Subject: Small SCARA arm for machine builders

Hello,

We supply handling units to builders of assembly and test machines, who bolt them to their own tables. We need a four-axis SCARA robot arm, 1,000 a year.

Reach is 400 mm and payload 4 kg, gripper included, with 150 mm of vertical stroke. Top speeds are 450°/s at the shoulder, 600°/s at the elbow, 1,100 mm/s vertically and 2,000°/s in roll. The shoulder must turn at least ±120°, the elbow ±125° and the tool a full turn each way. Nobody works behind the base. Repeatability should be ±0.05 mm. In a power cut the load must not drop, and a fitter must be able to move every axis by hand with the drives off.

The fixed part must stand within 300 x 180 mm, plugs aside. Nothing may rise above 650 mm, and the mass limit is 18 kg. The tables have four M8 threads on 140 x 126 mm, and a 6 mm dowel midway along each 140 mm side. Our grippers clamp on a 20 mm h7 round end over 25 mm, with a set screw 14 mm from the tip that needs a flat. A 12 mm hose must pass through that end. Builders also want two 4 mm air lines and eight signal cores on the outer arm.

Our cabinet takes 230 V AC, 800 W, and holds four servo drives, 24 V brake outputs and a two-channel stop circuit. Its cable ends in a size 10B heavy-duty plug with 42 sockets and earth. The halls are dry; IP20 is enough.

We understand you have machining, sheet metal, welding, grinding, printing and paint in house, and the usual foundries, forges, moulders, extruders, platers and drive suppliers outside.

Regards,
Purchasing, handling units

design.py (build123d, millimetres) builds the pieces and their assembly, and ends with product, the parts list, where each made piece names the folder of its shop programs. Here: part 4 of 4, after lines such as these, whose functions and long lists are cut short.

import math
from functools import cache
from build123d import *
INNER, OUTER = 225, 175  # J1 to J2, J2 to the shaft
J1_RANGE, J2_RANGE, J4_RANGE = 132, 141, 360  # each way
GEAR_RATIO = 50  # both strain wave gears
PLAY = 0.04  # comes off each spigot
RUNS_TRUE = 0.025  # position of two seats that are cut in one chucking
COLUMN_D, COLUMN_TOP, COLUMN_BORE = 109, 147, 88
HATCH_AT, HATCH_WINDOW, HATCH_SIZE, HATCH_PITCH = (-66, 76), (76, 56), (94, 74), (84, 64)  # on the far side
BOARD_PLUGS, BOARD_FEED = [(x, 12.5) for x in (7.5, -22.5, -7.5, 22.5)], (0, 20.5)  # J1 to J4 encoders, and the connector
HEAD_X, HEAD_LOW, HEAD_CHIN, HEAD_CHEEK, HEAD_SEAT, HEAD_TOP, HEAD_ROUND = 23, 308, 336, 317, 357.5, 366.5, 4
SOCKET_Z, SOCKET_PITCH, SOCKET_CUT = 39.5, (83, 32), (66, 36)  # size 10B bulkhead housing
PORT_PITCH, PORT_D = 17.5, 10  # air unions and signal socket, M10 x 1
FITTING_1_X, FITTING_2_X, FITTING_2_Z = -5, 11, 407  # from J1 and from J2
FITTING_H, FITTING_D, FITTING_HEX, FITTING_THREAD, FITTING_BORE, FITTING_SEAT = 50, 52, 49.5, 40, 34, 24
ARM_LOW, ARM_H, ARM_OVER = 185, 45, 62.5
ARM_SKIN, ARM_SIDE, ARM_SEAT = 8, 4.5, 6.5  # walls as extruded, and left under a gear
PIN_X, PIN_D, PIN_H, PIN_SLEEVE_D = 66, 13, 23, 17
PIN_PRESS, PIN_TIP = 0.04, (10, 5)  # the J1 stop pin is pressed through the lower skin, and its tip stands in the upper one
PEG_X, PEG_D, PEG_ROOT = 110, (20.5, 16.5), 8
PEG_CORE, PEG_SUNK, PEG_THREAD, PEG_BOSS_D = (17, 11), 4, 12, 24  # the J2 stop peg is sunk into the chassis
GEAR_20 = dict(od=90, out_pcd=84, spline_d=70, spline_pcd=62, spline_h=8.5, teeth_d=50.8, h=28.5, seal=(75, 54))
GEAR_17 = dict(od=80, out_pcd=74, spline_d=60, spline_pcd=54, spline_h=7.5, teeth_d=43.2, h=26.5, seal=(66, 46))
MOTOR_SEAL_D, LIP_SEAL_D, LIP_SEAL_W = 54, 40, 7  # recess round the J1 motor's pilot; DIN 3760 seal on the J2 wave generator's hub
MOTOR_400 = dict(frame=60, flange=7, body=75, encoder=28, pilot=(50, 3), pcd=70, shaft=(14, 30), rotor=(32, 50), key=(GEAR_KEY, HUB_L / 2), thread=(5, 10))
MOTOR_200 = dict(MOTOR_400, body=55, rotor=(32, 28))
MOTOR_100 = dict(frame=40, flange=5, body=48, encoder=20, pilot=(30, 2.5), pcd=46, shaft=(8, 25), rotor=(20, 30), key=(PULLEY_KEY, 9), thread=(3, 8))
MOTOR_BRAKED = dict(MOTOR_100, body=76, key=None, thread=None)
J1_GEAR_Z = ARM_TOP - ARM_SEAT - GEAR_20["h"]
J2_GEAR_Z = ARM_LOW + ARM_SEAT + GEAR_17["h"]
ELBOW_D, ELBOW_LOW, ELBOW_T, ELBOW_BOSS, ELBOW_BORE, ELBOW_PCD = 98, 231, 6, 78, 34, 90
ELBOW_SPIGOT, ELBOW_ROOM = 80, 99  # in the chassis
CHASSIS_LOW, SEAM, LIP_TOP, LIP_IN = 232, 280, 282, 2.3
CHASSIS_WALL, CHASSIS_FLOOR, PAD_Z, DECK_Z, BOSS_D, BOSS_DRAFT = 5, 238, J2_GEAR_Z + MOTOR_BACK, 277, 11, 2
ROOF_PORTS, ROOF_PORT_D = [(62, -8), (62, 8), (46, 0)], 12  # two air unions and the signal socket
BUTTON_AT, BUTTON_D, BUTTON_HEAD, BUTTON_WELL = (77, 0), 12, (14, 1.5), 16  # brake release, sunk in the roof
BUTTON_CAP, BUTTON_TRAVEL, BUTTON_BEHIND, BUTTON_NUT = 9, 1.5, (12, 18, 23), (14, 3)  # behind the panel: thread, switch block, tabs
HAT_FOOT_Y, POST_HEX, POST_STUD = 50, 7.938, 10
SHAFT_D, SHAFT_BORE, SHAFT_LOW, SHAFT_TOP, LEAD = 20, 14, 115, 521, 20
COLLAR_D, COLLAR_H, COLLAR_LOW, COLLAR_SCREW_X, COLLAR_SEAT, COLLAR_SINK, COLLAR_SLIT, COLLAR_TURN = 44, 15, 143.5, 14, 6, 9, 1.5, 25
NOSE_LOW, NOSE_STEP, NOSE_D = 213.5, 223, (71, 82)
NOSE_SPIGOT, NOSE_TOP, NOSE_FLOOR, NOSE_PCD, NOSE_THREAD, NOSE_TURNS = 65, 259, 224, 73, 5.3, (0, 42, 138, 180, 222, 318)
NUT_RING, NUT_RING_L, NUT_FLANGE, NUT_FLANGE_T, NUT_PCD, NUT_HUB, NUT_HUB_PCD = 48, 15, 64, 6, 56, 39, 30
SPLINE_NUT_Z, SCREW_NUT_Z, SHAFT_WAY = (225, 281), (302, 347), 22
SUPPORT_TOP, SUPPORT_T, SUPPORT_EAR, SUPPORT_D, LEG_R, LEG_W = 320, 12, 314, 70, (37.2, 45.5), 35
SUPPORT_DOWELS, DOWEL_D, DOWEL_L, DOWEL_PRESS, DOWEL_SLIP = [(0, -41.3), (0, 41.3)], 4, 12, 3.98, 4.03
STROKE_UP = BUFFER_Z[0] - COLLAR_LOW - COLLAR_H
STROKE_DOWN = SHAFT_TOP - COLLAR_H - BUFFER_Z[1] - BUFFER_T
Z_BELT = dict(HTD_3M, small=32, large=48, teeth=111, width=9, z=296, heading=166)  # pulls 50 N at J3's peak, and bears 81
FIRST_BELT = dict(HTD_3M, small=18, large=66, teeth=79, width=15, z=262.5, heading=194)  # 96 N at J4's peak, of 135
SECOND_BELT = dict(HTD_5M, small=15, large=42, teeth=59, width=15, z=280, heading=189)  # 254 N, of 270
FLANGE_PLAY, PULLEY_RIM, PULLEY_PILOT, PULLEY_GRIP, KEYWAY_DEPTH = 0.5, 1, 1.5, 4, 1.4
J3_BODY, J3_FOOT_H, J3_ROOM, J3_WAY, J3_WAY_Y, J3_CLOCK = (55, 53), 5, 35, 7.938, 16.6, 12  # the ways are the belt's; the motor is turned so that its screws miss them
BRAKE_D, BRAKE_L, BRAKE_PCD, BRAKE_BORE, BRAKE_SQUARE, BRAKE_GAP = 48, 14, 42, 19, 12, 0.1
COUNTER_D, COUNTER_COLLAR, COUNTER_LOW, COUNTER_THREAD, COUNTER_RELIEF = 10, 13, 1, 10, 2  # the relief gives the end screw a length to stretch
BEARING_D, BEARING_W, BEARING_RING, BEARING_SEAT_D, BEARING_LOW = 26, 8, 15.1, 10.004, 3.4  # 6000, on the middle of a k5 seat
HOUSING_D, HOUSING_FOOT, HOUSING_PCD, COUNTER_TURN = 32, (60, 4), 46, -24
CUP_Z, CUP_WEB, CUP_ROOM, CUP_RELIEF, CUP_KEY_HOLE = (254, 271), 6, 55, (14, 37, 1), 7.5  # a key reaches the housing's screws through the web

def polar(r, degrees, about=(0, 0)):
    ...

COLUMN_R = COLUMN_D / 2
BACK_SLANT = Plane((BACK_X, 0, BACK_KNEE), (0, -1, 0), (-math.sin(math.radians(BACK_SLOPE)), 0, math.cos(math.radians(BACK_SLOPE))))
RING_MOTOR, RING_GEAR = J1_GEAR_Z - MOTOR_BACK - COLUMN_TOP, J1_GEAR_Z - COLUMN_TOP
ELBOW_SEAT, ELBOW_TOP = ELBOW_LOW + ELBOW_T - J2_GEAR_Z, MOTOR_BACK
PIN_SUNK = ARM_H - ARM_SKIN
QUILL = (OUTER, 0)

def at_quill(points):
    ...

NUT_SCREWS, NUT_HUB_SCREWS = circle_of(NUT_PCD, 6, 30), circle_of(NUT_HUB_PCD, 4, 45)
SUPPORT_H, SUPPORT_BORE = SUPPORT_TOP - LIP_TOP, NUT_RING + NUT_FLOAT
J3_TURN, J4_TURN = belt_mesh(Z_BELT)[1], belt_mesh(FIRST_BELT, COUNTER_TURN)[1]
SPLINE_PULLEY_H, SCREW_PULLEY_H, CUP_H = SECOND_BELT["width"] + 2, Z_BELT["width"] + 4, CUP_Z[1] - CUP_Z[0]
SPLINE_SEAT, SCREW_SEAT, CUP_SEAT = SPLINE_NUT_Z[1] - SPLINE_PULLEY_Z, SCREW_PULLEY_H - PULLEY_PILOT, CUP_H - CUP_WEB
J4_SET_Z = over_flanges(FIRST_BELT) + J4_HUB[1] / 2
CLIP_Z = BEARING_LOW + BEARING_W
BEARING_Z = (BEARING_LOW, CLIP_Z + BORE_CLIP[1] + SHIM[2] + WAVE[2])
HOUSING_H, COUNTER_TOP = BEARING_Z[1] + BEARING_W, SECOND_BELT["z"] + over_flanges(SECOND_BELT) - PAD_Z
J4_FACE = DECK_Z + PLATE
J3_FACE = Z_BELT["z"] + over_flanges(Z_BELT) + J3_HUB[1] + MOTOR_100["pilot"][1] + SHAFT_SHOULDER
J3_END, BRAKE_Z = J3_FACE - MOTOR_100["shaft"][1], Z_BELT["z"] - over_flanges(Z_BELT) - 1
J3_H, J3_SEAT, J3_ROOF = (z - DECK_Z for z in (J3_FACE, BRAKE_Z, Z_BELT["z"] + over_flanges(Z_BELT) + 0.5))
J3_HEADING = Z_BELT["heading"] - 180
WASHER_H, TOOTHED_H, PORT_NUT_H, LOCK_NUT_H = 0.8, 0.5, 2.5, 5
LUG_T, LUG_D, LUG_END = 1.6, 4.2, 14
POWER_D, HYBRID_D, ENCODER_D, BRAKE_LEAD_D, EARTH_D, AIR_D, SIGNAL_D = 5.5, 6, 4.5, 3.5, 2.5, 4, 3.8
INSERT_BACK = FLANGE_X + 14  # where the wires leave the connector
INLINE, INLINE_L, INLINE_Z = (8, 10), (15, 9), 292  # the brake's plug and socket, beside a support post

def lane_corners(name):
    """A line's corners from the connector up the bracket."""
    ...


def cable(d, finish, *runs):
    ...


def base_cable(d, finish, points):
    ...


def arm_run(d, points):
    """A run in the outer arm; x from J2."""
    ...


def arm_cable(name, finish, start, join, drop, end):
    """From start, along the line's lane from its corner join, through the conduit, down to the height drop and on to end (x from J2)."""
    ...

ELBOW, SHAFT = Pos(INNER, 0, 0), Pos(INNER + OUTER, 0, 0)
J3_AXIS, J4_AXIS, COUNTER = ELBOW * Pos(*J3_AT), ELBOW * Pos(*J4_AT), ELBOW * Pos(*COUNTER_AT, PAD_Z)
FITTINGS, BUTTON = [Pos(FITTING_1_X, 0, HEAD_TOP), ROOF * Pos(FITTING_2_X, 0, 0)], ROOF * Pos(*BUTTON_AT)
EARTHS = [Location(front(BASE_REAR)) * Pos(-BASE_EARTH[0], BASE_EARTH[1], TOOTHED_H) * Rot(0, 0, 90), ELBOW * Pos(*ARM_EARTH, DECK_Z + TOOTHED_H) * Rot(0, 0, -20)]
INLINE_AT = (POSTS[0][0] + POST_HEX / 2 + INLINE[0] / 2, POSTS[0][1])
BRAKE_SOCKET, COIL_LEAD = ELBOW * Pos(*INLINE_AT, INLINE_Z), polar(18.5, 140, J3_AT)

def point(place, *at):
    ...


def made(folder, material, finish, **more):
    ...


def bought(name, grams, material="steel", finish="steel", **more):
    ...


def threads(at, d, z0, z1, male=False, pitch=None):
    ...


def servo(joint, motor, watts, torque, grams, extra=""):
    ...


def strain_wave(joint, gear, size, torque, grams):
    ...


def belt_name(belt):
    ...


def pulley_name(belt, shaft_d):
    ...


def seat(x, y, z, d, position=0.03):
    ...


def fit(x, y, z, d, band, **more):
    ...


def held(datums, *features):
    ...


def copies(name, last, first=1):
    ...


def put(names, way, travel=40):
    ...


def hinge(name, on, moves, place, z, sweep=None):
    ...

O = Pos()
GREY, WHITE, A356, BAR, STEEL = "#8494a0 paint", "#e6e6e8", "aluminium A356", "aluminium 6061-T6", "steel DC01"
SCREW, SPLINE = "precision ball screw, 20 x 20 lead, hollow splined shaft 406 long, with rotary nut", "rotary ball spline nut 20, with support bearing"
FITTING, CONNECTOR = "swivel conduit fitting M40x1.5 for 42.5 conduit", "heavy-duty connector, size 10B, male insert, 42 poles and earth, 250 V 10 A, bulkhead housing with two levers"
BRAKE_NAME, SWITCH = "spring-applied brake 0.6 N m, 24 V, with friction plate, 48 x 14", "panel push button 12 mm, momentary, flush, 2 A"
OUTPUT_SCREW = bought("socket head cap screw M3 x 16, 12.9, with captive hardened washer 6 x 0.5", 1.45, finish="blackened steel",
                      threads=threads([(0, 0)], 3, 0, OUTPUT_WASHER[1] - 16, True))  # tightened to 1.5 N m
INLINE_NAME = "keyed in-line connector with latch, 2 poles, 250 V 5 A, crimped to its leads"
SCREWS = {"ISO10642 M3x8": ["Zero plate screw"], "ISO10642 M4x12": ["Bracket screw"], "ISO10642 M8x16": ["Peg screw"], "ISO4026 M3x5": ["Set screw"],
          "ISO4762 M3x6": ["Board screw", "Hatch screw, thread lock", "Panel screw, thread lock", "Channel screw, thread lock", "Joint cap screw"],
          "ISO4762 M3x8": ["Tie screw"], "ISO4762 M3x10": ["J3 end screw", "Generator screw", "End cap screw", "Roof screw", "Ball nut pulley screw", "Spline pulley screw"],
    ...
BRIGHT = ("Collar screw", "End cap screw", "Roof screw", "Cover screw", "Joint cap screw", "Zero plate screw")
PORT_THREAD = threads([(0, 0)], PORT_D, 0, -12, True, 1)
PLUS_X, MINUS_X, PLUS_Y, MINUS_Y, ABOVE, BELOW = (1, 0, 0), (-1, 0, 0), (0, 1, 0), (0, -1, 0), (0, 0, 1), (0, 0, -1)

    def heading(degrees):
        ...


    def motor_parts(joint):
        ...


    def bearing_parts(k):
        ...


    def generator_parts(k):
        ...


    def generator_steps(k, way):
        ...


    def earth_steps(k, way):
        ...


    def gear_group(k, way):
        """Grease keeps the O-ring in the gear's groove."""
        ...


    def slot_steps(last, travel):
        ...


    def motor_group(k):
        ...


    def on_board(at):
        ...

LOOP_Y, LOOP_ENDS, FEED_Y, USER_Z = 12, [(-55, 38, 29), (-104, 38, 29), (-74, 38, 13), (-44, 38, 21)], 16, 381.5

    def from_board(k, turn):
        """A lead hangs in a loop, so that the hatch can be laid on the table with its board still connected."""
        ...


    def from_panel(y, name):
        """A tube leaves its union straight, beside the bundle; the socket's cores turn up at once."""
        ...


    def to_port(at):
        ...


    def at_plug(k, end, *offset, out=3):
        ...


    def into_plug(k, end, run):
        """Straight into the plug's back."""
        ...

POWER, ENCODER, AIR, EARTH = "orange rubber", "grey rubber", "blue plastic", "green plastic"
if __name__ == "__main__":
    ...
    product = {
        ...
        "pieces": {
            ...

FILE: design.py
            "Countershaft": made("countershaft", "steel C45", "steel"),
            "Generator washer": made("generator_washer", "steel C45", "steel"),
            "Stop pin": made("stop_pin", "alloy steel 42CrMo4", "blackened steel"),
            "Stop peg": made("stop_peg", "alloy steel 42CrMo4", "zinc steel"),
            "Stop collar": made("stop_collar", "stainless steel 303", "stainless steel"),
            "Support post": made("support_post", "free-cutting steel 11SMnPb30", "zinc steel", threads=threads([(0, 0)], 4, -2, -POST_STUD, True)),
            "Zero plate": made("zero_plate", "aluminium 5052-H32", GREY),
            "Battery hatch": made("battery_hatch", STEEL, GREY),
            "User panel": made("user_panel", STEEL, GREY),
            "Channel cover": made("channel_cover", STEEL, GREY),
            "Conduit support": made("conduit_support", STEEL, "zinc steel"),
            "J4 motor plate": made("j4_motor_plate", STEEL, "zinc steel"),
            "J1 stop buffer": made("pin_buffer", "TPU", "#5d6b76 plastic"),
            "J2 stop buffer": made("peg_buffer", "TPU", "#d0d0d2 plastic"),
            "Stroke buffer": made("stroke_buffer", "rubber NBR", "black rubber"),
            "Battery board": made("battery_board", "FR4", "green plastic"),
            **servo("J1", MOTOR_400, 400, 1.27, (850, 280, 90), ", with shaft seal"), **servo("J2", MOTOR_200, 200, 0.64, (570, 180, 90)),
            **servo("J3", MOTOR_100, 100, 0.32, (310, 90, 45)), **servo("J4", MOTOR_BRAKED, 100, 0.32, (480, 100, 45), ", with holding brake 0.32 N m 24 V"),
            **strain_wave("J1", GEAR_20, 20, 25, (110, 210, 270, 100, 120)), **strain_wave("J2", GEAR_17, 17, 16, (70, 140, 200, 70, 80)),
            "Ball screw spline shaft": bought(SCREW, 470, finish="chrome"),
            "Ball nut": bought(SCREW, 230, threads=threads(NUT_HUB_SCREWS, 3, SCREW_NUT_Z[0] - SUPPORT_TOP, SCREW_NUT_Z[0] - SUPPORT_TOP + 8)),
            "Ball nut bearing": bought(SCREW, 130),
            "Spline nut": bought(SPLINE, 240, threads=threads(NUT_HUB_SCREWS, 3, SPLINE_NUT_Z[1] - NOSE_TOP, SPLINE_NUT_Z[1] - NOSE_TOP - 8)),
            "Spline nut bearing": bought(SPLINE, 130),
            "Brake coil": bought(BRAKE_NAME, 72), "Brake armature": bought(BRAKE_NAME, 20), "Brake plate": bought(BRAKE_NAME, 23),
            "Brake disc": bought(BRAKE_NAME, 5, "phenolic laminate", "brown plastic"), "Brake hub": bought("square brake hub 12, bore 8 H7, keyway 3", 6),
            "Release switch": bought(SWITCH, 5, "stainless steel", "stainless steel", threads=threads([(0, 0)], BUTTON_D, 0, -BUTTON_BEHIND[0], True, 0.75)),
            "Release button": bought(SWITCH, 0.8, "stainless steel", "stainless steel"),
            "Release nut": bought("panel nut M12x0.75, 14 across flats, 3 high", 1.4, "brass", "brass", threads=threads([(0, 0)], BUTTON_D, BUTTON_NUT[1], 0, pitch=0.75)),
            "J1 output screw": OUTPUT_SCREW, "J2 output screw": OUTPUT_SCREW,
            "Brake socket": bought(INLINE_NAME, 1.5, "PA6", "white plastic"), "Brake plug": bought(INLINE_NAME, 1.2, "PA6", "white plastic"),
            "J2 input seal": bought("rotary shaft seal 28 x 40 x 7, type A, fkm", 11, "rubber FKM", "brown rubber"),
            "J3 belt": bought(belt_name(Z_BELT), 8, "rubber", "black rubber", flexible=True),
            "J4 motor belt": bought(belt_name(FIRST_BELT), 9, "rubber", "black rubber", flexible=True),
            "J4 output belt": bought(belt_name(SECOND_BELT), 17, "rubber", "black rubber", flexible=True),
            "J3 motor pulley": bought(pulley_name(Z_BELT, MOTOR_100["shaft"][0]) + ", keyway", 20, "aluminium", "aluminium"),
            "J4 motor pulley": bought(pulley_name(FIRST_BELT, MOTOR_BRAKED["shaft"][0]), 10, "aluminium", "aluminium",
                                      threads=[{"male": False, "d": 3, "pitch": 0.5, "from": [x * 9, y * 9, J4_SET_Z], "to": [x * 3.5, y * 3.5, J4_SET_Z]} for x, y in ((1, 0), (0, -1))]),
            "Countershaft pulley": bought(pulley_name(SECOND_BELT, COUNTER_D) + ", keyway", 38),
            "Generator key": bought("parallel key DIN6885 A 5 x 5 x 12, steel C45", 2.14),
            "Pulley key": bought("parallel key DIN6885 A 3 x 3 x 16, steel C45", 1.08),
            "J3 end washer": bought("thick shaft end washer 3.2 x 12 x 3, steel C45", 2.47),
            "Countershaft washer": bought("thick shaft end washer 4.3 x 12 x 3, steel C45", 2.32),
            "Shaft circlip": bought("shaft circlip DIN 471 10 x 1, groove 9.6 x 1.1", 0.4, "spring steel", "blackened steel", flexible=True),
            "Bore circlip": bought("bore circlip DIN 472 26 x 1.2, groove 27.2 x 1.3", 1.7, "spring steel", "blackened steel", flexible=True),
            "Bearing shim": bought("shim ring 19 x 26 x 1, steel, DIN 988", 1.9),
            "Wave washer": bought("wave spring washer for bearing 6000, 25.6 x 21.4 x 0.3, 40 N", 0.365, "spring steel", "blackened steel", flexible=True),
            "Conduit": bought("corrugated flexible conduit, PA6, 42.5 outside, 36 inside", 70, "PA6", "black plastic", flexible=True),
            "Conduit fitting": bought(FITTING, 22, "PA6", "#55565a plastic", threads=threads([(0, 0)], FITTING_THREAD, 0, -11, True, 1.5)),
            "Conduit swivel": bought(FITTING, 26, "PA6", "#55565a plastic"),
            "Fitting lock nut": bought("hex lock nut M40x1.5, 46 across flats, 5 high", 26.5, "brass", "brass", threads=threads([(0, 0)], FITTING_THREAD, LOCK_NUT_H, 0, pitch=1.5)),
            "Connector housing": bought(CONNECTOR, 85, "aluminium", "#6f7c86 paint"),
            "Connector insert": bought(CONNECTOR, 60, "PC", "light grey plastic"),
            "Connector lever": bought(CONNECTOR, 16, "PA6-GF30", "#4a545c plastic"),
            "Power plug": bought("keyed servo power plug, 4 poles and 2 for a brake, 250 V 10 A, crimped to its cable", 4, "PA6", "black plastic"),
            "Encoder plug": bought("keyed servo encoder plug, 6 poles, 30 V 1 A, crimped to its cable", 3, "PA6", "grey plastic"),
            "Air union": bought("push-in bulkhead union for 4 mm tube, M10x1", 7, "brass", "#4a545c paint", threads=PORT_THREAD),
            "Signal socket": bought("circular panel socket, 8 poles, 30 V 1.5 A, M10x1", 7, "brass", "#4a545c paint", threads=PORT_THREAD),
            "Port nut": bought("panel nut M10x1, 12 across flats, 2.5 high", 1, "brass", "#4a545c paint", threads=threads([(0, 0)], PORT_D, PORT_NUT_H, 0, pitch=1)),
            "Earth lock washer": bought("toothed lock washer DIN 6797 A M4", 0.1, "spring steel", "zinc steel"),
            "Harness tie": bought("screw-mount cable tie 3.6 x 150 with an M3 eye, nylon, 180 N", 1, "PA6", "white plastic", flexible=True),
            "Socket tie": bought("cable tie 3.6 x 140, nylon, 180 N", 0.3, "PA6", "white plastic", flexible=True),
            "Harness grip": bought("slit multi-hole insert for M40 cable fittings, NBR, 12 holes to order", 8, "rubber NBR", "black rubber"),
            "Earth terminal": bought("bare ring terminal 2.5 mm2, M4", 1.2, "copper", "tin"),
            **{name: {"bought": size, **({"finish": "zinc steel"} if name in BRIGHT else {})} for size, names in SCREWS.items() for name in names},
        },
        "bodies": {
            "base": ["Base-1"],
            "J1 rotor": generator_parts(1),
            "inner arm": ["Inner arm-1", "J1 bearing outer ring-1", "J1 flexspline-1", "J1 output seal-1", "J2 bearing outer ring-1", "J2 flexspline-1", "J2 output seal-1",
                          "Stop pin-1", "J1 stop buffer-1", *copies("J1 output screw", 12), *copies("J2 output screw", 12),
                          *copies("Joint cap", 2), *copies("Joint cap screw", 6), *copies("End cap", 2), *copies("End cap screw", 8)],
            "outer arm": ["Chassis-1", "Cover-1", "Elbow flange-1", "J2 circular spline-1", "J2 bearing inner ring-1", "J2 spline seal-1", "J2 input seal-1",
                          *[f"J{k} motor {part}-1" for k in (2, 3, 4) for part in ("stator", "encoder")], *copies("Power plug", 4, 2), *copies("Encoder plug", 4, 2),
                          *copies("Elbow screw", 6), *copies("J2 motor screw", 4), *copies("J2 gear screw", 12), "Stop peg-1", "Peg screw-1", "J2 stop buffer-1",
                          *copies("Cover insert", 4), *copies("Cover screw", 4), *copies("Roof screw", 4), *copies("Support post", 4), "Conduit support-1", *copies("Post screw, thread lock", 4),
                          "Conduit fitting-2", "Fitting lock nut-2", *copies("Air union", 4, 3), "Signal socket-2", *copies("Port nut", 6, 4), "Earth terminal-2", "Earth lock washer-2", "Earth washer-2", "Earth screw-2",
                          *copies("Roof nut", 4), "Release switch-1", "Release nut-1", "Harness grip-2", "Brake socket-1", "Brake plug-1", "Socket tie-1",
                          "Nose housing-1", *copies("Nose screw", 6), "Spline nut bearing-1", *copies("Spline flange screw", 6), "Nut support-1", *copies("Support dowel", 2),
                          *copies("Support screw", 4), "Ball nut bearing-1", "Stop tube-1", *copies("Stop tube screw", 6), *copies("Stroke buffer", 2),
                          "J3 belt-1", "J3 bracket-1", *copies("J3 motor screw", 2), "Brake plate-1", "Brake coil-1",
                          "Brake armature-1", *copies("Brake screw", 3), *copies("Slot washer", 9), *copies("Slot screw", 9), "J4 output belt-1", "J4 motor belt-1",
                          "Countershaft housing-1", *copies("Countershaft bearing outer", 2), *copies("Bore circlip", 2), "Bearing shim-1", "Wave washer-1", "J4 motor plate-1", *copies("J4 motor screw", 2)],
            "J2 rotor": generator_parts(2),
            "spline nut": ["Spline nut-1", "Spline pulley-1", *copies("Spline pulley screw", 4)],
            "shaft": ["Ball screw spline shaft-1", *copies("Stop collar", 2), *copies("Collar screw", 2)],
            "ball nut": ["Ball nut-1", "Ball nut pulley-1", *copies("Ball nut pulley screw", 4)],
            "J3 rotor": ["J3 motor rotor-1", "Pulley key-1", "J3 motor pulley-1", "Brake hub-1", "Brake disc-1", "J3 end washer-1", "J3 end screw-1"],
            "countershaft": ["Countershaft-1", *copies("Countershaft bearing inner", 2), "Shaft circlip-1", "Pulley key-2", "Cup pulley-1", "Countershaft pulley-1",
                             "Countershaft washer-1", "Countershaft screw-1"],
            "J4 rotor": ["J4 motor rotor-1", "J4 motor pulley-1", *copies("Set screw", 2)],
            "release button": ["Release button-1"],
            "base swivel": ["Conduit swivel-1", "Conduit-1"],
            "arm swivel": ["Conduit swivel-2"],
        },
        "joins": [*[[f"Board standoff-{k}", "Battery hatch-1", "press"] for k in range(1, 5)], *[[f"Roof nut-{k}", "Conduit support-1", "press"] for k in range(1, 5)],
                  *[[f"Cover insert-{k}", "Cover-1", "press"] for k in range(1, 5)],  # the knurled inserts are melted in
                  *[[f"{plug} plug-{k}", f"J{k} motor {part}-1", "snap"] for k in range(1, 5) for plug, part in (("Power", "stator"), ("Encoder", "encoder"))],
                  *[[f"{piece}-{k}", holder, kind] for k in (1, 2) for piece, holder, kind in (
                      ("Stop collar", "Ball screw spline shaft-1", "clamp"), ("Support dowel", "Chassis-1", "press"), ("Bore circlip", "Countershaft housing-1", "snap"),
                      ("Countershaft bearing inner", "Countershaft-1", "press"), ("Harness grip", f"Conduit fitting-{k}", "press"))],
                  ["Conduit-1", "Conduit swivel-1", "snap"], ["Shaft circlip-1", "Countershaft-1", "snap"],
                  ["Stop pin-1", "Inner arm-1", "press"], ["J1 stop buffer-1", "Stop pin-1", "glue"], ["J2 stop buffer-1", "Stop peg-1", "glue"],
                  ["Stroke buffer-1", "Nose housing-1", "glue"], ["Stroke buffer-2", "Stop tube-1", "glue"], ["J2 input seal-1", "Elbow flange-1", "press"],
                  ["Socket tie-1", "Support post-1", "tie"], ["Socket tie-1", "Brake socket-1", "tie"]],
        # The controller keeps J1, J2 and J4 in their ranges. Past them the J1 pin meets the base's lug at 134 degrees and the J2 peg the inner arm at 146; J4 has no stop.
        "joints": [
            hinge("shoulder", "base", "inner arm", O, J1_GEAR_Z + 17, J1_RANGE),
            hinge("elbow", "inner arm", "outer arm", ELBOW, J2_GEAR_Z - 15, J2_RANGE),
            hinge("roll", "outer arm", "spline nut", SHAFT, NOSE_TOP, J4_RANGE),
            {"name": "stroke", "type": "slide", "on": "spline nut", "moves": "shaft", "at": point(SHAFT, 0, 0, NOSE_TOP), "axis": [0, 0, 1], "range": [-STROKE_DOWN, STROKE_UP]},
            hinge("J1 rotor", "base", "J1 rotor", O, J1_GEAR_Z - 60),
            hinge("J2 rotor", "outer arm", "J2 rotor", ELBOW, PAD_Z + 27),
            hinge("ball nut", "outer arm", "ball nut", SHAFT, SUPPORT_TOP),
            hinge("J3 rotor", "outer arm", "J3 rotor", J3_AXIS, J3_FACE + 24),
            hinge("countershaft", "outer arm", "countershaft", COUNTER, PAD_Z + 10),
            hinge("J4 rotor", "outer arm", "J4 rotor", J4_AXIS, J4_FACE + 38),
            {"name": "release button", "type": "slide", "on": "outer arm", "moves": "release button", "at": point(BUTTON, 0, 0, 0), "axis": [0, 0, -1], "range": [0, BUTTON_TRAVEL]},
            hinge("base swivel", "base", "base swivel", FITTINGS[0], HEAD_TOP + 20, J1_RANGE),
            hinge("arm swivel", "outer arm", "arm swivel", FITTINGS[1], FITTING_2_Z + 20, J2_RANGE),
        ],
        "stops": [{"joint": "stroke", "at": STROKE_UP, "between": ["Stop collar-1", "Stroke buffer-1"]},
                  {"joint": "stroke", "at": -STROKE_DOWN, "between": ["Stop collar-2", "Stroke buffer-2"]}],
        "slings": [["Conduit-1", "base swivel", "arm swivel"]],  # the conduit is clipped into both swivels and bends between them; one clip stands under joins
        "couples": [
            {"follows": "J1 rotor", "drive": "shoulder", "ratio": -GEAR_RATIO, "between": ["J1 wave generator-1", "J1 flexspline-1"], "unit": True},
            {"follows": "J2 rotor", "drive": "elbow", "ratio": GEAR_RATIO, "between": ["J2 wave generator-1", "J2 flexspline-1"], "unit": True},
            # the ball nut also turns once with each turn of the roll, or the shaft would screw itself along; only its share of the stroke stands here
            {"follows": "ball nut", "drive": "stroke", "ratio": -360 / LEAD, "between": ["Ball nut-1", "Ball screw spline shaft-1"], "unit": True},
            {"follows": "J3 rotor", "drive": "ball nut", "between": ["J3 motor pulley-1", "Ball nut pulley-1"], "belt": "J3 belt-1"},
            {"follows": "countershaft", "drive": "roll", "between": ["Countershaft pulley-1", "Spline pulley-1"], "belt": "J4 output belt-1"},
            {"follows": "J4 rotor", "drive": "countershaft", "between": ["J4 motor pulley-1", "Cup pulley-1"], "belt": "J4 motor belt-1"},
            # both swivels turn freely: the conduit's stiffness keeps them facing each other, within a few degrees, and no cable pulls them
            {"follows": "base swivel", "drive": "shoulder", "ratio": 1, "cable": True},
            {"follows": "arm swivel", "drive": "elbow", "ratio": -1, "cable": True},
        ],
        "drives": [
            {"joint": "shoulder", "by": ["J1 motor stator-1", "J1 motor rotor-1"], "rated": 25, "peak": 56, "speed": 450},
            {"joint": "elbow", "by": ["J2 motor stator-1", "J2 motor rotor-1"], "rated": 16, "peak": 34, "speed": 600},
            {"joint": "stroke", "by": ["J3 motor stator-1", "J3 motor rotor-1"], "rated": 120, "peak": 360, "speed": 1100, "brake": True, "with": "roll"},
            {"joint": "roll", "by": ["J4 motor stator-1", "J4 motor rotor-1"], "rated": 2.8, "peak": 8.5, "speed": 2000, "brake": True},
        ],
        "tools": [{"on": "Ball screw spline shaft-1", "at": point(SHAFT, 0, 0, SHAFT_LOW), "payload_kg": 4}],
        # Rails, all from the controller (230 V AC, 800 W) through the main connector; its two-channel stop circuit cuts the drives and lets both brakes close.
        # The mains fuse, the fuses of the 24 V and 5 V rails and each motor's overload trip (current and time, in its servo drive) are in the controller.
        #   Motor power, 3 x 200 V from one servo drive each, 4 x 0.5 mm2 with earth; orange cables to the stators' plugs. Each drive limits its torque to what the gearing bears:
        #   J1 1.5 A (3.3 peak) and J2 1.1 A (2.3), which at 75% efficiency give the strain wave gears' 25 (56) and 16 (34) N m; J3 and J4 1.1 A (3.3).
        #   Encoders, 5 V 0.5 A for all four and an RS-485 pair each: one cable to the battery board, which adds 3.6 V backup; grey cables from there to the encoders' plugs.
        #   Brakes, 24 V 0.3 A each from the controller's brake outputs. J3: black cable to the in-line plug, and the brake's own lead from there to its coil.
        #   J4, whose brake keeps the shaft from spinning down its helix: two more cores in the motor's cable.
        #   Release button, 24 V 10 mA: black cable to an input of the controller, which frees both brakes while it is held and the drives are off.
        #   Earth, 1.5 mm2: connector to the bracket's earth screw, and to the chassis's.
        #   User lines, not powered by the robot: eight cores for 24 V 0.5 A and two 4 mm air tubes, from the user panel to the roof.
        "cables": [
            base_cable(POWER_D, POWER, [(INSERT_BACK, -22, SOCKET_Z), (-66, -22, SOCKET_Z), at_plug(1, False, -29, 0, 0), at_plug(1, False, -3, 0, 0)]),
            base_cable(ENCODER_D, ENCODER, [*from_board(1, at_plug(1, True, -21, 0, 0)), at_plug(1, True, -21, 0, 0), at_plug(1, True, -3, 0, 0)]),
            base_cable(POWER_D, ENCODER, [(INSERT_BACK, FEED_Y, SOCKET_Z), (HATCH_AT[0], FEED_Y, SOCKET_Z), (HATCH_AT[0], FEED_Y, on_board(BOARD_FEED)[2]), on_board(BOARD_FEED)]),
            base_cable(EARTH_D, EARTH, [(INSERT_BACK, 29, SOCKET_Z + 8), (-110, 29, SOCKET_Z + 8), *[point(EARTHS[0], LUG_END + x, 0, z) for x, z in ((10, 22), (10, LUG_D / 2), (0, LUG_D / 2))]]),
            arm_cable("J2 power", POWER, [], 0, 368, [(-33, 30, 338), at_plug(2, False, 0, 30, 0), at_plug(2, False, 0, 8, 0)]),
            arm_cable("J3 power", POWER, [], 0, at_plug(3, False, 0, 0, 0)[2], into_plug(3, False, 6)),
            arm_cable("J4 power", POWER, [], 0, 376, into_plug(4, False, 22)),
            arm_cable("J2 encoder", ENCODER, from_board(2, lane_corners("J2 encoder")[2]), 2, 378, [at_plug(2, True, 0, 0, 44), at_plug(2, True, 0, 0, 6)]),
            arm_cable("J3 encoder", ENCODER, from_board(3, lane_corners("J3 encoder")[2]), 2, at_plug(3, True, 0, 0, 0)[2], into_plug(3, True, 6)),
            arm_cable("J4 encoder", ENCODER, from_board(4, lane_corners("J4 encoder")[2]), 2, 392, into_plug(4, True, 17)),
            arm_cable("brake", "black rubber", [], 0, 332, [(*INLINE_AT, 332), (*INLINE_AT, INLINE_Z + sum(INLINE_L))]),
            cable(BRAKE_LEAD_D, "black rubber", arm_run(BRAKE_LEAD_D, [(*INLINE_AT, INLINE_Z), (*INLINE_AT, 258), (*COIL_LEAD, 258), (*COIL_LEAD, BRAKE_Z - BRAKE_L)])),
            arm_cable("button", "black rubber", [], 0, 372, [(40, 0.5, 372), (BUTTON_AT[0], 0.5, 372), (BUTTON_AT[0], 0.5, FITTING_2_Z - BUTTON_BEHIND[2])]),
            arm_cable("earth", EARTH, [], 0, 353, [(36, 0.5, 353), (108, 0.5, 353), *[point(ELBOW.inverse() * EARTHS[1], LUG_END + x, 0, z) for x, z in ((9, 45), (9, LUG_D / 2), (0, LUG_D / 2))]]),
            arm_cable("air A", AIR, from_panel(-PORT_PITCH, "air A"), 4, USER_Z, to_port(ROOF_PORTS[0])),
            arm_cable("air B", AIR, from_panel(PORT_PITCH, "air B"), 4, USER_Z, to_port(ROOF_PORTS[1])),
            arm_cable("signal", "white rubber", from_panel(0, "signal"), 4, USER_Z, to_port(ROOF_PORTS[2])),
        ],
        # Harness, conduit, plugs and grips come as one: the arm end is plugged in before the cover is slid down over the conduit,
        # and the base end is then led down the bracket; here plugs, grips and conduit are put one by one
        "order": [
            {"put": ["Base-1"]},
            {"group": "shoulder drive", "steps": [
                {"put": ["Shoulder ring-1"]}, gear_group(1, BELOW), put("@J1 gear", ABOVE), put(copies("J1 gear screw", 12), BELOW, 70),
                put("J1 motor seal-1", BELOW), motor_group(1), put("@J1 motor", BELOW, 70), put(copies("J1 motor screw", 4), BELOW, 120), *generator_steps(1, ABOVE), put(["Power plug-1", "Encoder plug-1"], MINUS_X, 20)]},
            put("@shoulder drive", ABOVE, 120), put(copies("Ring screw", 12), ABOVE, 90),
            put("Zero plate-1", PLUS_X), put(copies("Zero plate screw", 2), PLUS_X),
            {"group": "inner arm", "steps": [{"put": ["Inner arm-1"]}, put("Stop pin-1", BELOW, 60), put("J1 stop buffer-1", BELOW)]},
            put("J1 output seal-1", ABOVE), put("@inner arm", ABOVE, 60), put(copies("J1 output screw", 12), ABOVE),
            {"group": "outer arm", "steps": [
                {"put": ["Elbow flange-1"]}, put("J2 input seal-1", BELOW), gear_group(2, ABOVE), put("@J2 gear", BELOW), put(copies("J2 gear screw", 12), ABOVE),
                put("Chassis-1", ABOVE), put(copies("Elbow screw", 6), ABOVE, 70),
                motor_group(2), put("@J2 motor", ABOVE, 90), put(copies("J2 motor screw", 4), ABOVE, 110), *generator_steps(2, BELOW),
                put("Stop peg-1", BELOW), put("Peg screw-1", ABOVE, 60), put("J2 stop buffer-1", BELOW),
                put("Nose housing-1", BELOW, 60), put(copies("Nose screw", 6), ABOVE, 70), put("Stroke buffer-1", BELOW),
                put(["Spline nut bearing-1", "Spline nut-1"], ABOVE, 80), put(copies("Spline flange screw", 6), ABOVE, 60),
                put("Spline pulley-1", ABOVE), put(copies("Spline pulley screw", 4), ABOVE),
                {"group": "countershaft", "steps": [
                    {"put": ["Countershaft housing-1"]}, put("Bore circlip-2", ABOVE),
                    {"group": "spindle", "steps": [{"put": ["Countershaft-1"]}, put(bearing_parts(1), BELOW), put("Shaft circlip-1", BELOW)]},
                    put("@spindle", BELOW, 60), put("Bore circlip-1", BELOW), put("Bearing shim-1", ABOVE), put("Wave washer-1", ABOVE), put(bearing_parts(2), ABOVE)]},
                # Each belt goes on slack, with its slide at the near end of the slots, and the slot screws stay loose until it is tensioned.
                put("@countershaft", ABOVE, 60), *slot_steps(9, 60), put("Pulley key-2", heading(COUNTER_TURN), 15), put("Cup pulley-1", ABOVE), put("J4 motor belt-1", ABOVE),
                {"group": "output belt", "steps": [{"put": ["Countershaft pulley-1"]}, put("J4 output belt-1", ABOVE)]},
                put("@output belt", ABOVE), put("Countershaft washer-1", ABOVE), put("Countershaft screw-1", ABOVE),
                {"group": "J4 drive", "steps": [
                    {"put": motor_parts("J4")}, put("J4 motor plate-1", BELOW), put(copies("J4 motor screw", 2), ABOVE, 110), put("J4 motor pulley-1", BELOW),
                    put("Set screw-1", heading(J4_TURN), 20), put("Set screw-2", heading(J4_TURN - 90), 20)]},
                {"put": ["@J4 drive"], "path": [[round(8 * c, 3) for c in heading(FIRST_BELT["heading"] - 180)], [0, 0, 90]]}, *slot_steps(6, 120),
                *earth_steps(2, ABOVE), put(copies("Support dowel", 2), ABOVE),
                # The J3 belt is put on both its pulleys on the bench, and the brake is freed with 24 V while it is slid over its hub.
                {"group": "Z unit", "steps": [
                    {"put": ["Ball screw spline shaft-1", "Ball nut-1", "Ball nut bearing-1"]}, put("Nut support-1", BELOW, 230), put("Stop tube-1", ABOVE, 210),
                    put(copies("Stop tube screw", 6), ABOVE, 90), put("Stroke buffer-2", ABOVE, 150), put("Ball nut pulley-1", BELOW, 200), put(copies("Ball nut pulley screw", 4), BELOW, 200),
                    {"group": "J3 drive", "steps": [
                        {"put": motor_parts("J3")}, put("Pulley key-1", heading(J3_TURN), 20), put("J3 bracket-1", BELOW), put(copies("J3 motor screw", 2), ABOVE, 80),
                        {"group": "J3 belt", "steps": [{"put": ["J3 motor pulley-1"]}, put("J3 belt-1", ABOVE)]},
                        put("@J3 belt", BELOW), put("Brake hub-1", BELOW), put("J3 end washer-1", BELOW), put("J3 end screw-1", BELOW),
                        put([f"Brake {part}-1" for part in ("plate", "disc", "armature", "coil")], BELOW), put(copies("Brake screw", 3), BELOW)]},
                    put("@J3 drive", BELOW, 290)]},
                # The stop tube's screws are tightened only after the shaft has been stroked from end to end. Then each slide is drawn back with a cord
                # and a force gauge, and clamped: the countershaft at 250 N, the J4 motor at 75 N, the J3 bracket at 70 N.
                put("@Z unit", ABOVE, 230), put(copies("Support screw", 4), ABOVE, 60), *slot_steps(3, 110),
                *[put([f"Power plug-{k}", f"Encoder plug-{k}"], heading(180 + J3_CLOCK * (k == 3)), 8) for k in (2, 3, 4)], put(copies("Support post", 4), ABOVE, 90),
                put(["Brake socket-1", "Brake plug-1"], ABOVE, 60), {"put": ["Socket tie-1"], "in_place": "tied"},
                {"group": "conduit support", "steps": [
                    {"put": ["Conduit support-1"]}, put(copies("Roof nut", 4), BELOW), put(["Conduit fitting-2", "Conduit swivel-2"], ABOVE), put("Fitting lock nut-2", BELOW, 70), put("Harness grip-2", BELOW, 70),
                    put([*copies("Air union", 4, 3), "Signal socket-2"], ABOVE), put(copies("Port nut", 6, 4), BELOW),
                    put(["Release switch-1", "Release button-1"], ABOVE), put("Release nut-1", BELOW)]},
                put("@conduit support", ABOVE, 60), put(copies("Post screw, thread lock", 4), ABOVE, 70),
                {"group": "cover", "steps": [{"put": ["Cover-1"]}, put(copies("Cover insert", 4), BELOW)]},
                put("@cover", ABOVE, 260), put(copies("Cover screw", 4), BELOW, 80), put(copies("Roof screw", 4), ABOVE, 60), put("J2 output seal-1", BELOW)]},
            # Grease keeps the output seal in the flexspline's groove, and two guide studs clock the gear, so that it comes down on its seat without turning.
            put("@outer arm", ABOVE, 130), put(copies("J2 output screw", 12), BELOW),
            put("Joint cap-1", ABOVE), put(copies("Joint cap screw", 3), ABOVE), put("Joint cap-2", BELOW), put(copies("Joint cap screw", 6, 4), BELOW),
            put("End cap-1", MINUS_X), put(copies("End cap screw", 4), MINUS_X), put("End cap-2", PLUS_X, 20), put(copies("End cap screw", 8, 5), PLUS_X, 20),
            {"group": "bracket", "steps": [{"put": ["Cable bracket-1"]}, *earth_steps(1, PLUS_X)]},
            put("@bracket", MINUS_X, 60), put(copies("Bracket screw", 4), MINUS_X), put(copies("Bracket bolt", 2), MINUS_X, 70),
            put(["Connector housing-1", "Connector insert-1", *copies("Connector lever", 2)], MINUS_X), put(copies("Connector screw", 4), MINUS_X, 60),
            {"group": "head", "steps": [{"put": ["Head plate-1"]}, put("Fitting lock nut-1", BELOW), put(["Conduit fitting-1", "Conduit swivel-1"], ABOVE), put("Harness grip-1", BELOW)]},
            put("@head", ABOVE), put(copies("Head screw", 4), ABOVE, 80),
            put("Conduit-1", ABOVE, 60), {"put": copies("Harness tie", 2), "in_place": "tied"}, put(copies("Tie screw", 2), MINUS_X),
            {"group": "user panel", "steps": [{"put": ["User panel-1"]}, put([*copies("Air union", 2), "Signal socket-1"], MINUS_X), put(copies("Port nut", 3), PLUS_X)]},
            put("@user panel", MINUS_X), put(copies("Panel screw, thread lock", 4), MINUS_X),
            put("Channel cover-1", MINUS_X), put(copies("Channel screw, thread lock", 2), MINUS_X), put(copies("Channel screw, thread lock", 4, 3), BACK_SLANT.z_dir),
            {"group": "battery", "steps": [{"put": ["Battery hatch-1"]}, put(copies("Board standoff", 4), PLUS_Y), put("Battery board-1", MINUS_Y), put(copies("Board screw", 4), MINUS_Y)]},
            put("@battery", PLUS_Y), put(copies("Hatch screw, thread lock", 4), PLUS_Y),
            put("Stop collar-1", BELOW, 60), put("Stop collar-2", ABOVE), put(copies("Collar screw", 2), heading(COLLAR_TURN - 90)),
        ],
        "show": [{"move": {"shoulder": -55, "elbow": -70, "stroke": 40, "roll": 0}, "seconds": 1},
                 {"move": {"stroke": -90}, "seconds": 0.6}, {"move": {"stroke": 40}, "seconds": 0.6},
                 {"move": {"shoulder": 35, "elbow": 95, "roll": 270}, "seconds": 1.5},
                 {"move": {"stroke": -90}, "seconds": 0.6}, {"move": {"stroke": 40}, "seconds": 0.6},
                 {"move": {"shoulder": 0, "elbow": 0, "stroke": 0, "roll": 0}, "seconds": 1.1}],
        "tolerances": {
            "Base": held([(COLUMN_R - 2, 0, COLUMN_TOP), (0, 0, COLUMN_TOP - 2)], seat(0, 0, COLUMN_TOP - 2, COLUMN_BORE)),
            "Shoulder ring": held([(*polar(GEAR_20["spline_pcd"] / 2, 15), RING_GEAR), (0, 0, RING_GEAR + 1)], seat(0, 0, RING_GEAR + 1, GEAR_20["spline_d"], RUNS_TRUE),
                                  seat(0, 0, RING_MOTOR + 2.5, MOTOR_400["pilot"][0], RUNS_TRUE), fit(0, 0, -2, COLUMN_BORE - PLAY, "js6", position=0.05)),
            "Inner arm": held([(0, 0, ARM_H / 2 - ARM_SEAT)], seat(0, 0, ARM_H / 2 - ARM_SEAT - 1, GEAR_20["od"]), seat(INNER, 0, ARM_SEAT + 1 - ARM_H / 2, GEAR_17["od"], 0.05),
                              seat(PIN_X, 0, (ARM_SKIN - ARM_H) / 2, PIN_D, 0.05), seat(PIN_X, 0, ARM_H / 2 - ARM_SKIN + 2, PIN_TIP[0], 0.05)),
            "Stop pin": held([(PIN_D / 2 - 1, 0, -PIN_SUNK), (PIN_D / 2, 0, -ARM_SKIN / 2)], fit(0, 0, -ARM_SKIN / 2, PIN_D + PIN_PRESS, "js7"), fit(0, 0, -PIN_SUNK - 2, PIN_TIP[0] - PLAY, "js7")),
            "Stop peg": held([(PEG_CORE[0] / 2 - 2, 0, -PEG_SUNK)], fit(0, 0, -PEG_SUNK / 2, PEG_CORE[0] - PLAY, "js7")),
            "Elbow flange": held([(LIP_SEAL_D / 2 + 2, 0, 0), (0, 0, -1)], seat(0, 0, -1, GEAR_17["spline_d"], RUNS_TRUE), seat(0, 0, LIP_SEAL_W / 2, LIP_SEAL_D, 0.05),
                                 seat(0, 0, ELBOW_TOP - 2, MOTOR_200["pilot"][0], RUNS_TRUE), fit(0, 0, ELBOW_TOP - 2, ELBOW_SPIGOT - PLAY, "js6", position=0.05)),
            "Chassis": held([(ELBOW_D / 2 - 4, 0, ELBOW_LOW + ELBOW_T), (ELBOW_SPIGOT / 2, 0, PAD_Z - 2)], seat(0, 0, PAD_Z - 2, ELBOW_SPIGOT), seat(*QUILL, PAD_Z - 5, NOSE_SPIGOT),
                            seat(PEG_X, 0, CHASSIS_LOW + PEG_SUNK / 2, PEG_CORE[0], 0.1), *[seat(*at, LIP_TOP - 3, DOWEL_PRESS) for at in at_quill(SUPPORT_DOWELS)]),
            "Nose housing": held([(0, NOSE_PCD / 2, CHASSIS_LOW - NOSE_LOW), (NOSE_SPIGOT / 2, 0, PAD_Z - NOSE_LOW - 5)],
                                 fit(0, 0, PAD_Z - NOSE_LOW - 5, NOSE_SPIGOT - PLAY, "js6"), seat(0, 0, NOSE_TOP - NOSE_LOW - 8, NUT_RING, RUNS_TRUE)),

            "Nut support": held([(6, LEG_R[1] - 3, 0)], {"at": [SUPPORT_D / 2 - 4, 0, SUPPORT_H], "place": 0.02}, *[seat(*at, 3, DOWEL_SLIP) for at in SUPPORT_DOWELS]),
            "J3 bracket": held([(*polar(BRAKE_PCD / 2, J3_HEADING + 180), J3_H), (0, 0, J3_H - 2)], seat(0, 0, J3_H - 2, MOTOR_100["pilot"][0]), seat(0, 0, J3_SEAT - 4, BRAKE_D)),
            "Countershaft housing": held([(HOUSING_D / 2, 0, 0)], seat(0, 0, BEARING_LOW + BEARING_W / 2, BEARING_D), seat(0, 0, HOUSING_H - BEARING_W / 2, BEARING_D)),
            "Countershaft": held([(COUNTER_D / 2 + 0.6, 0, CLIP_Z)], *[fit(0, 0, z + BEARING_W / 2, BEARING_SEAT_D, "js5") for z in BEARING_Z], fit(0, 0, COUNTER_TOP - 3, COUNTER_D - 0.02, "js6")),
            "Cup pulley": held([(-COUNTER_D / 2 - 1, 0, CUP_SEAT)], seat(0, 0, CUP_H - CUP_WEB / 2, COUNTER_D)),
            "Spline pulley": held([(NUT_HUB_PCD / 2, 0, SPLINE_SEAT)], seat(0, 0, SPLINE_SEAT - PULLEY_PILOT / 2, NUT_HUB + PLAY)),
            "Ball nut pulley": held([(NUT_HUB_PCD / 2, 0, SCREW_SEAT)], seat(0, 0, SCREW_SEAT + PULLEY_PILOT / 2, NUT_HUB + PLAY)),
        },
        "stands": False,
        "mounted": ["Base-1"],
        "spec": {"grams": 14000,
                 "volts": 230, "watts": 800, "ip": 20},
    }
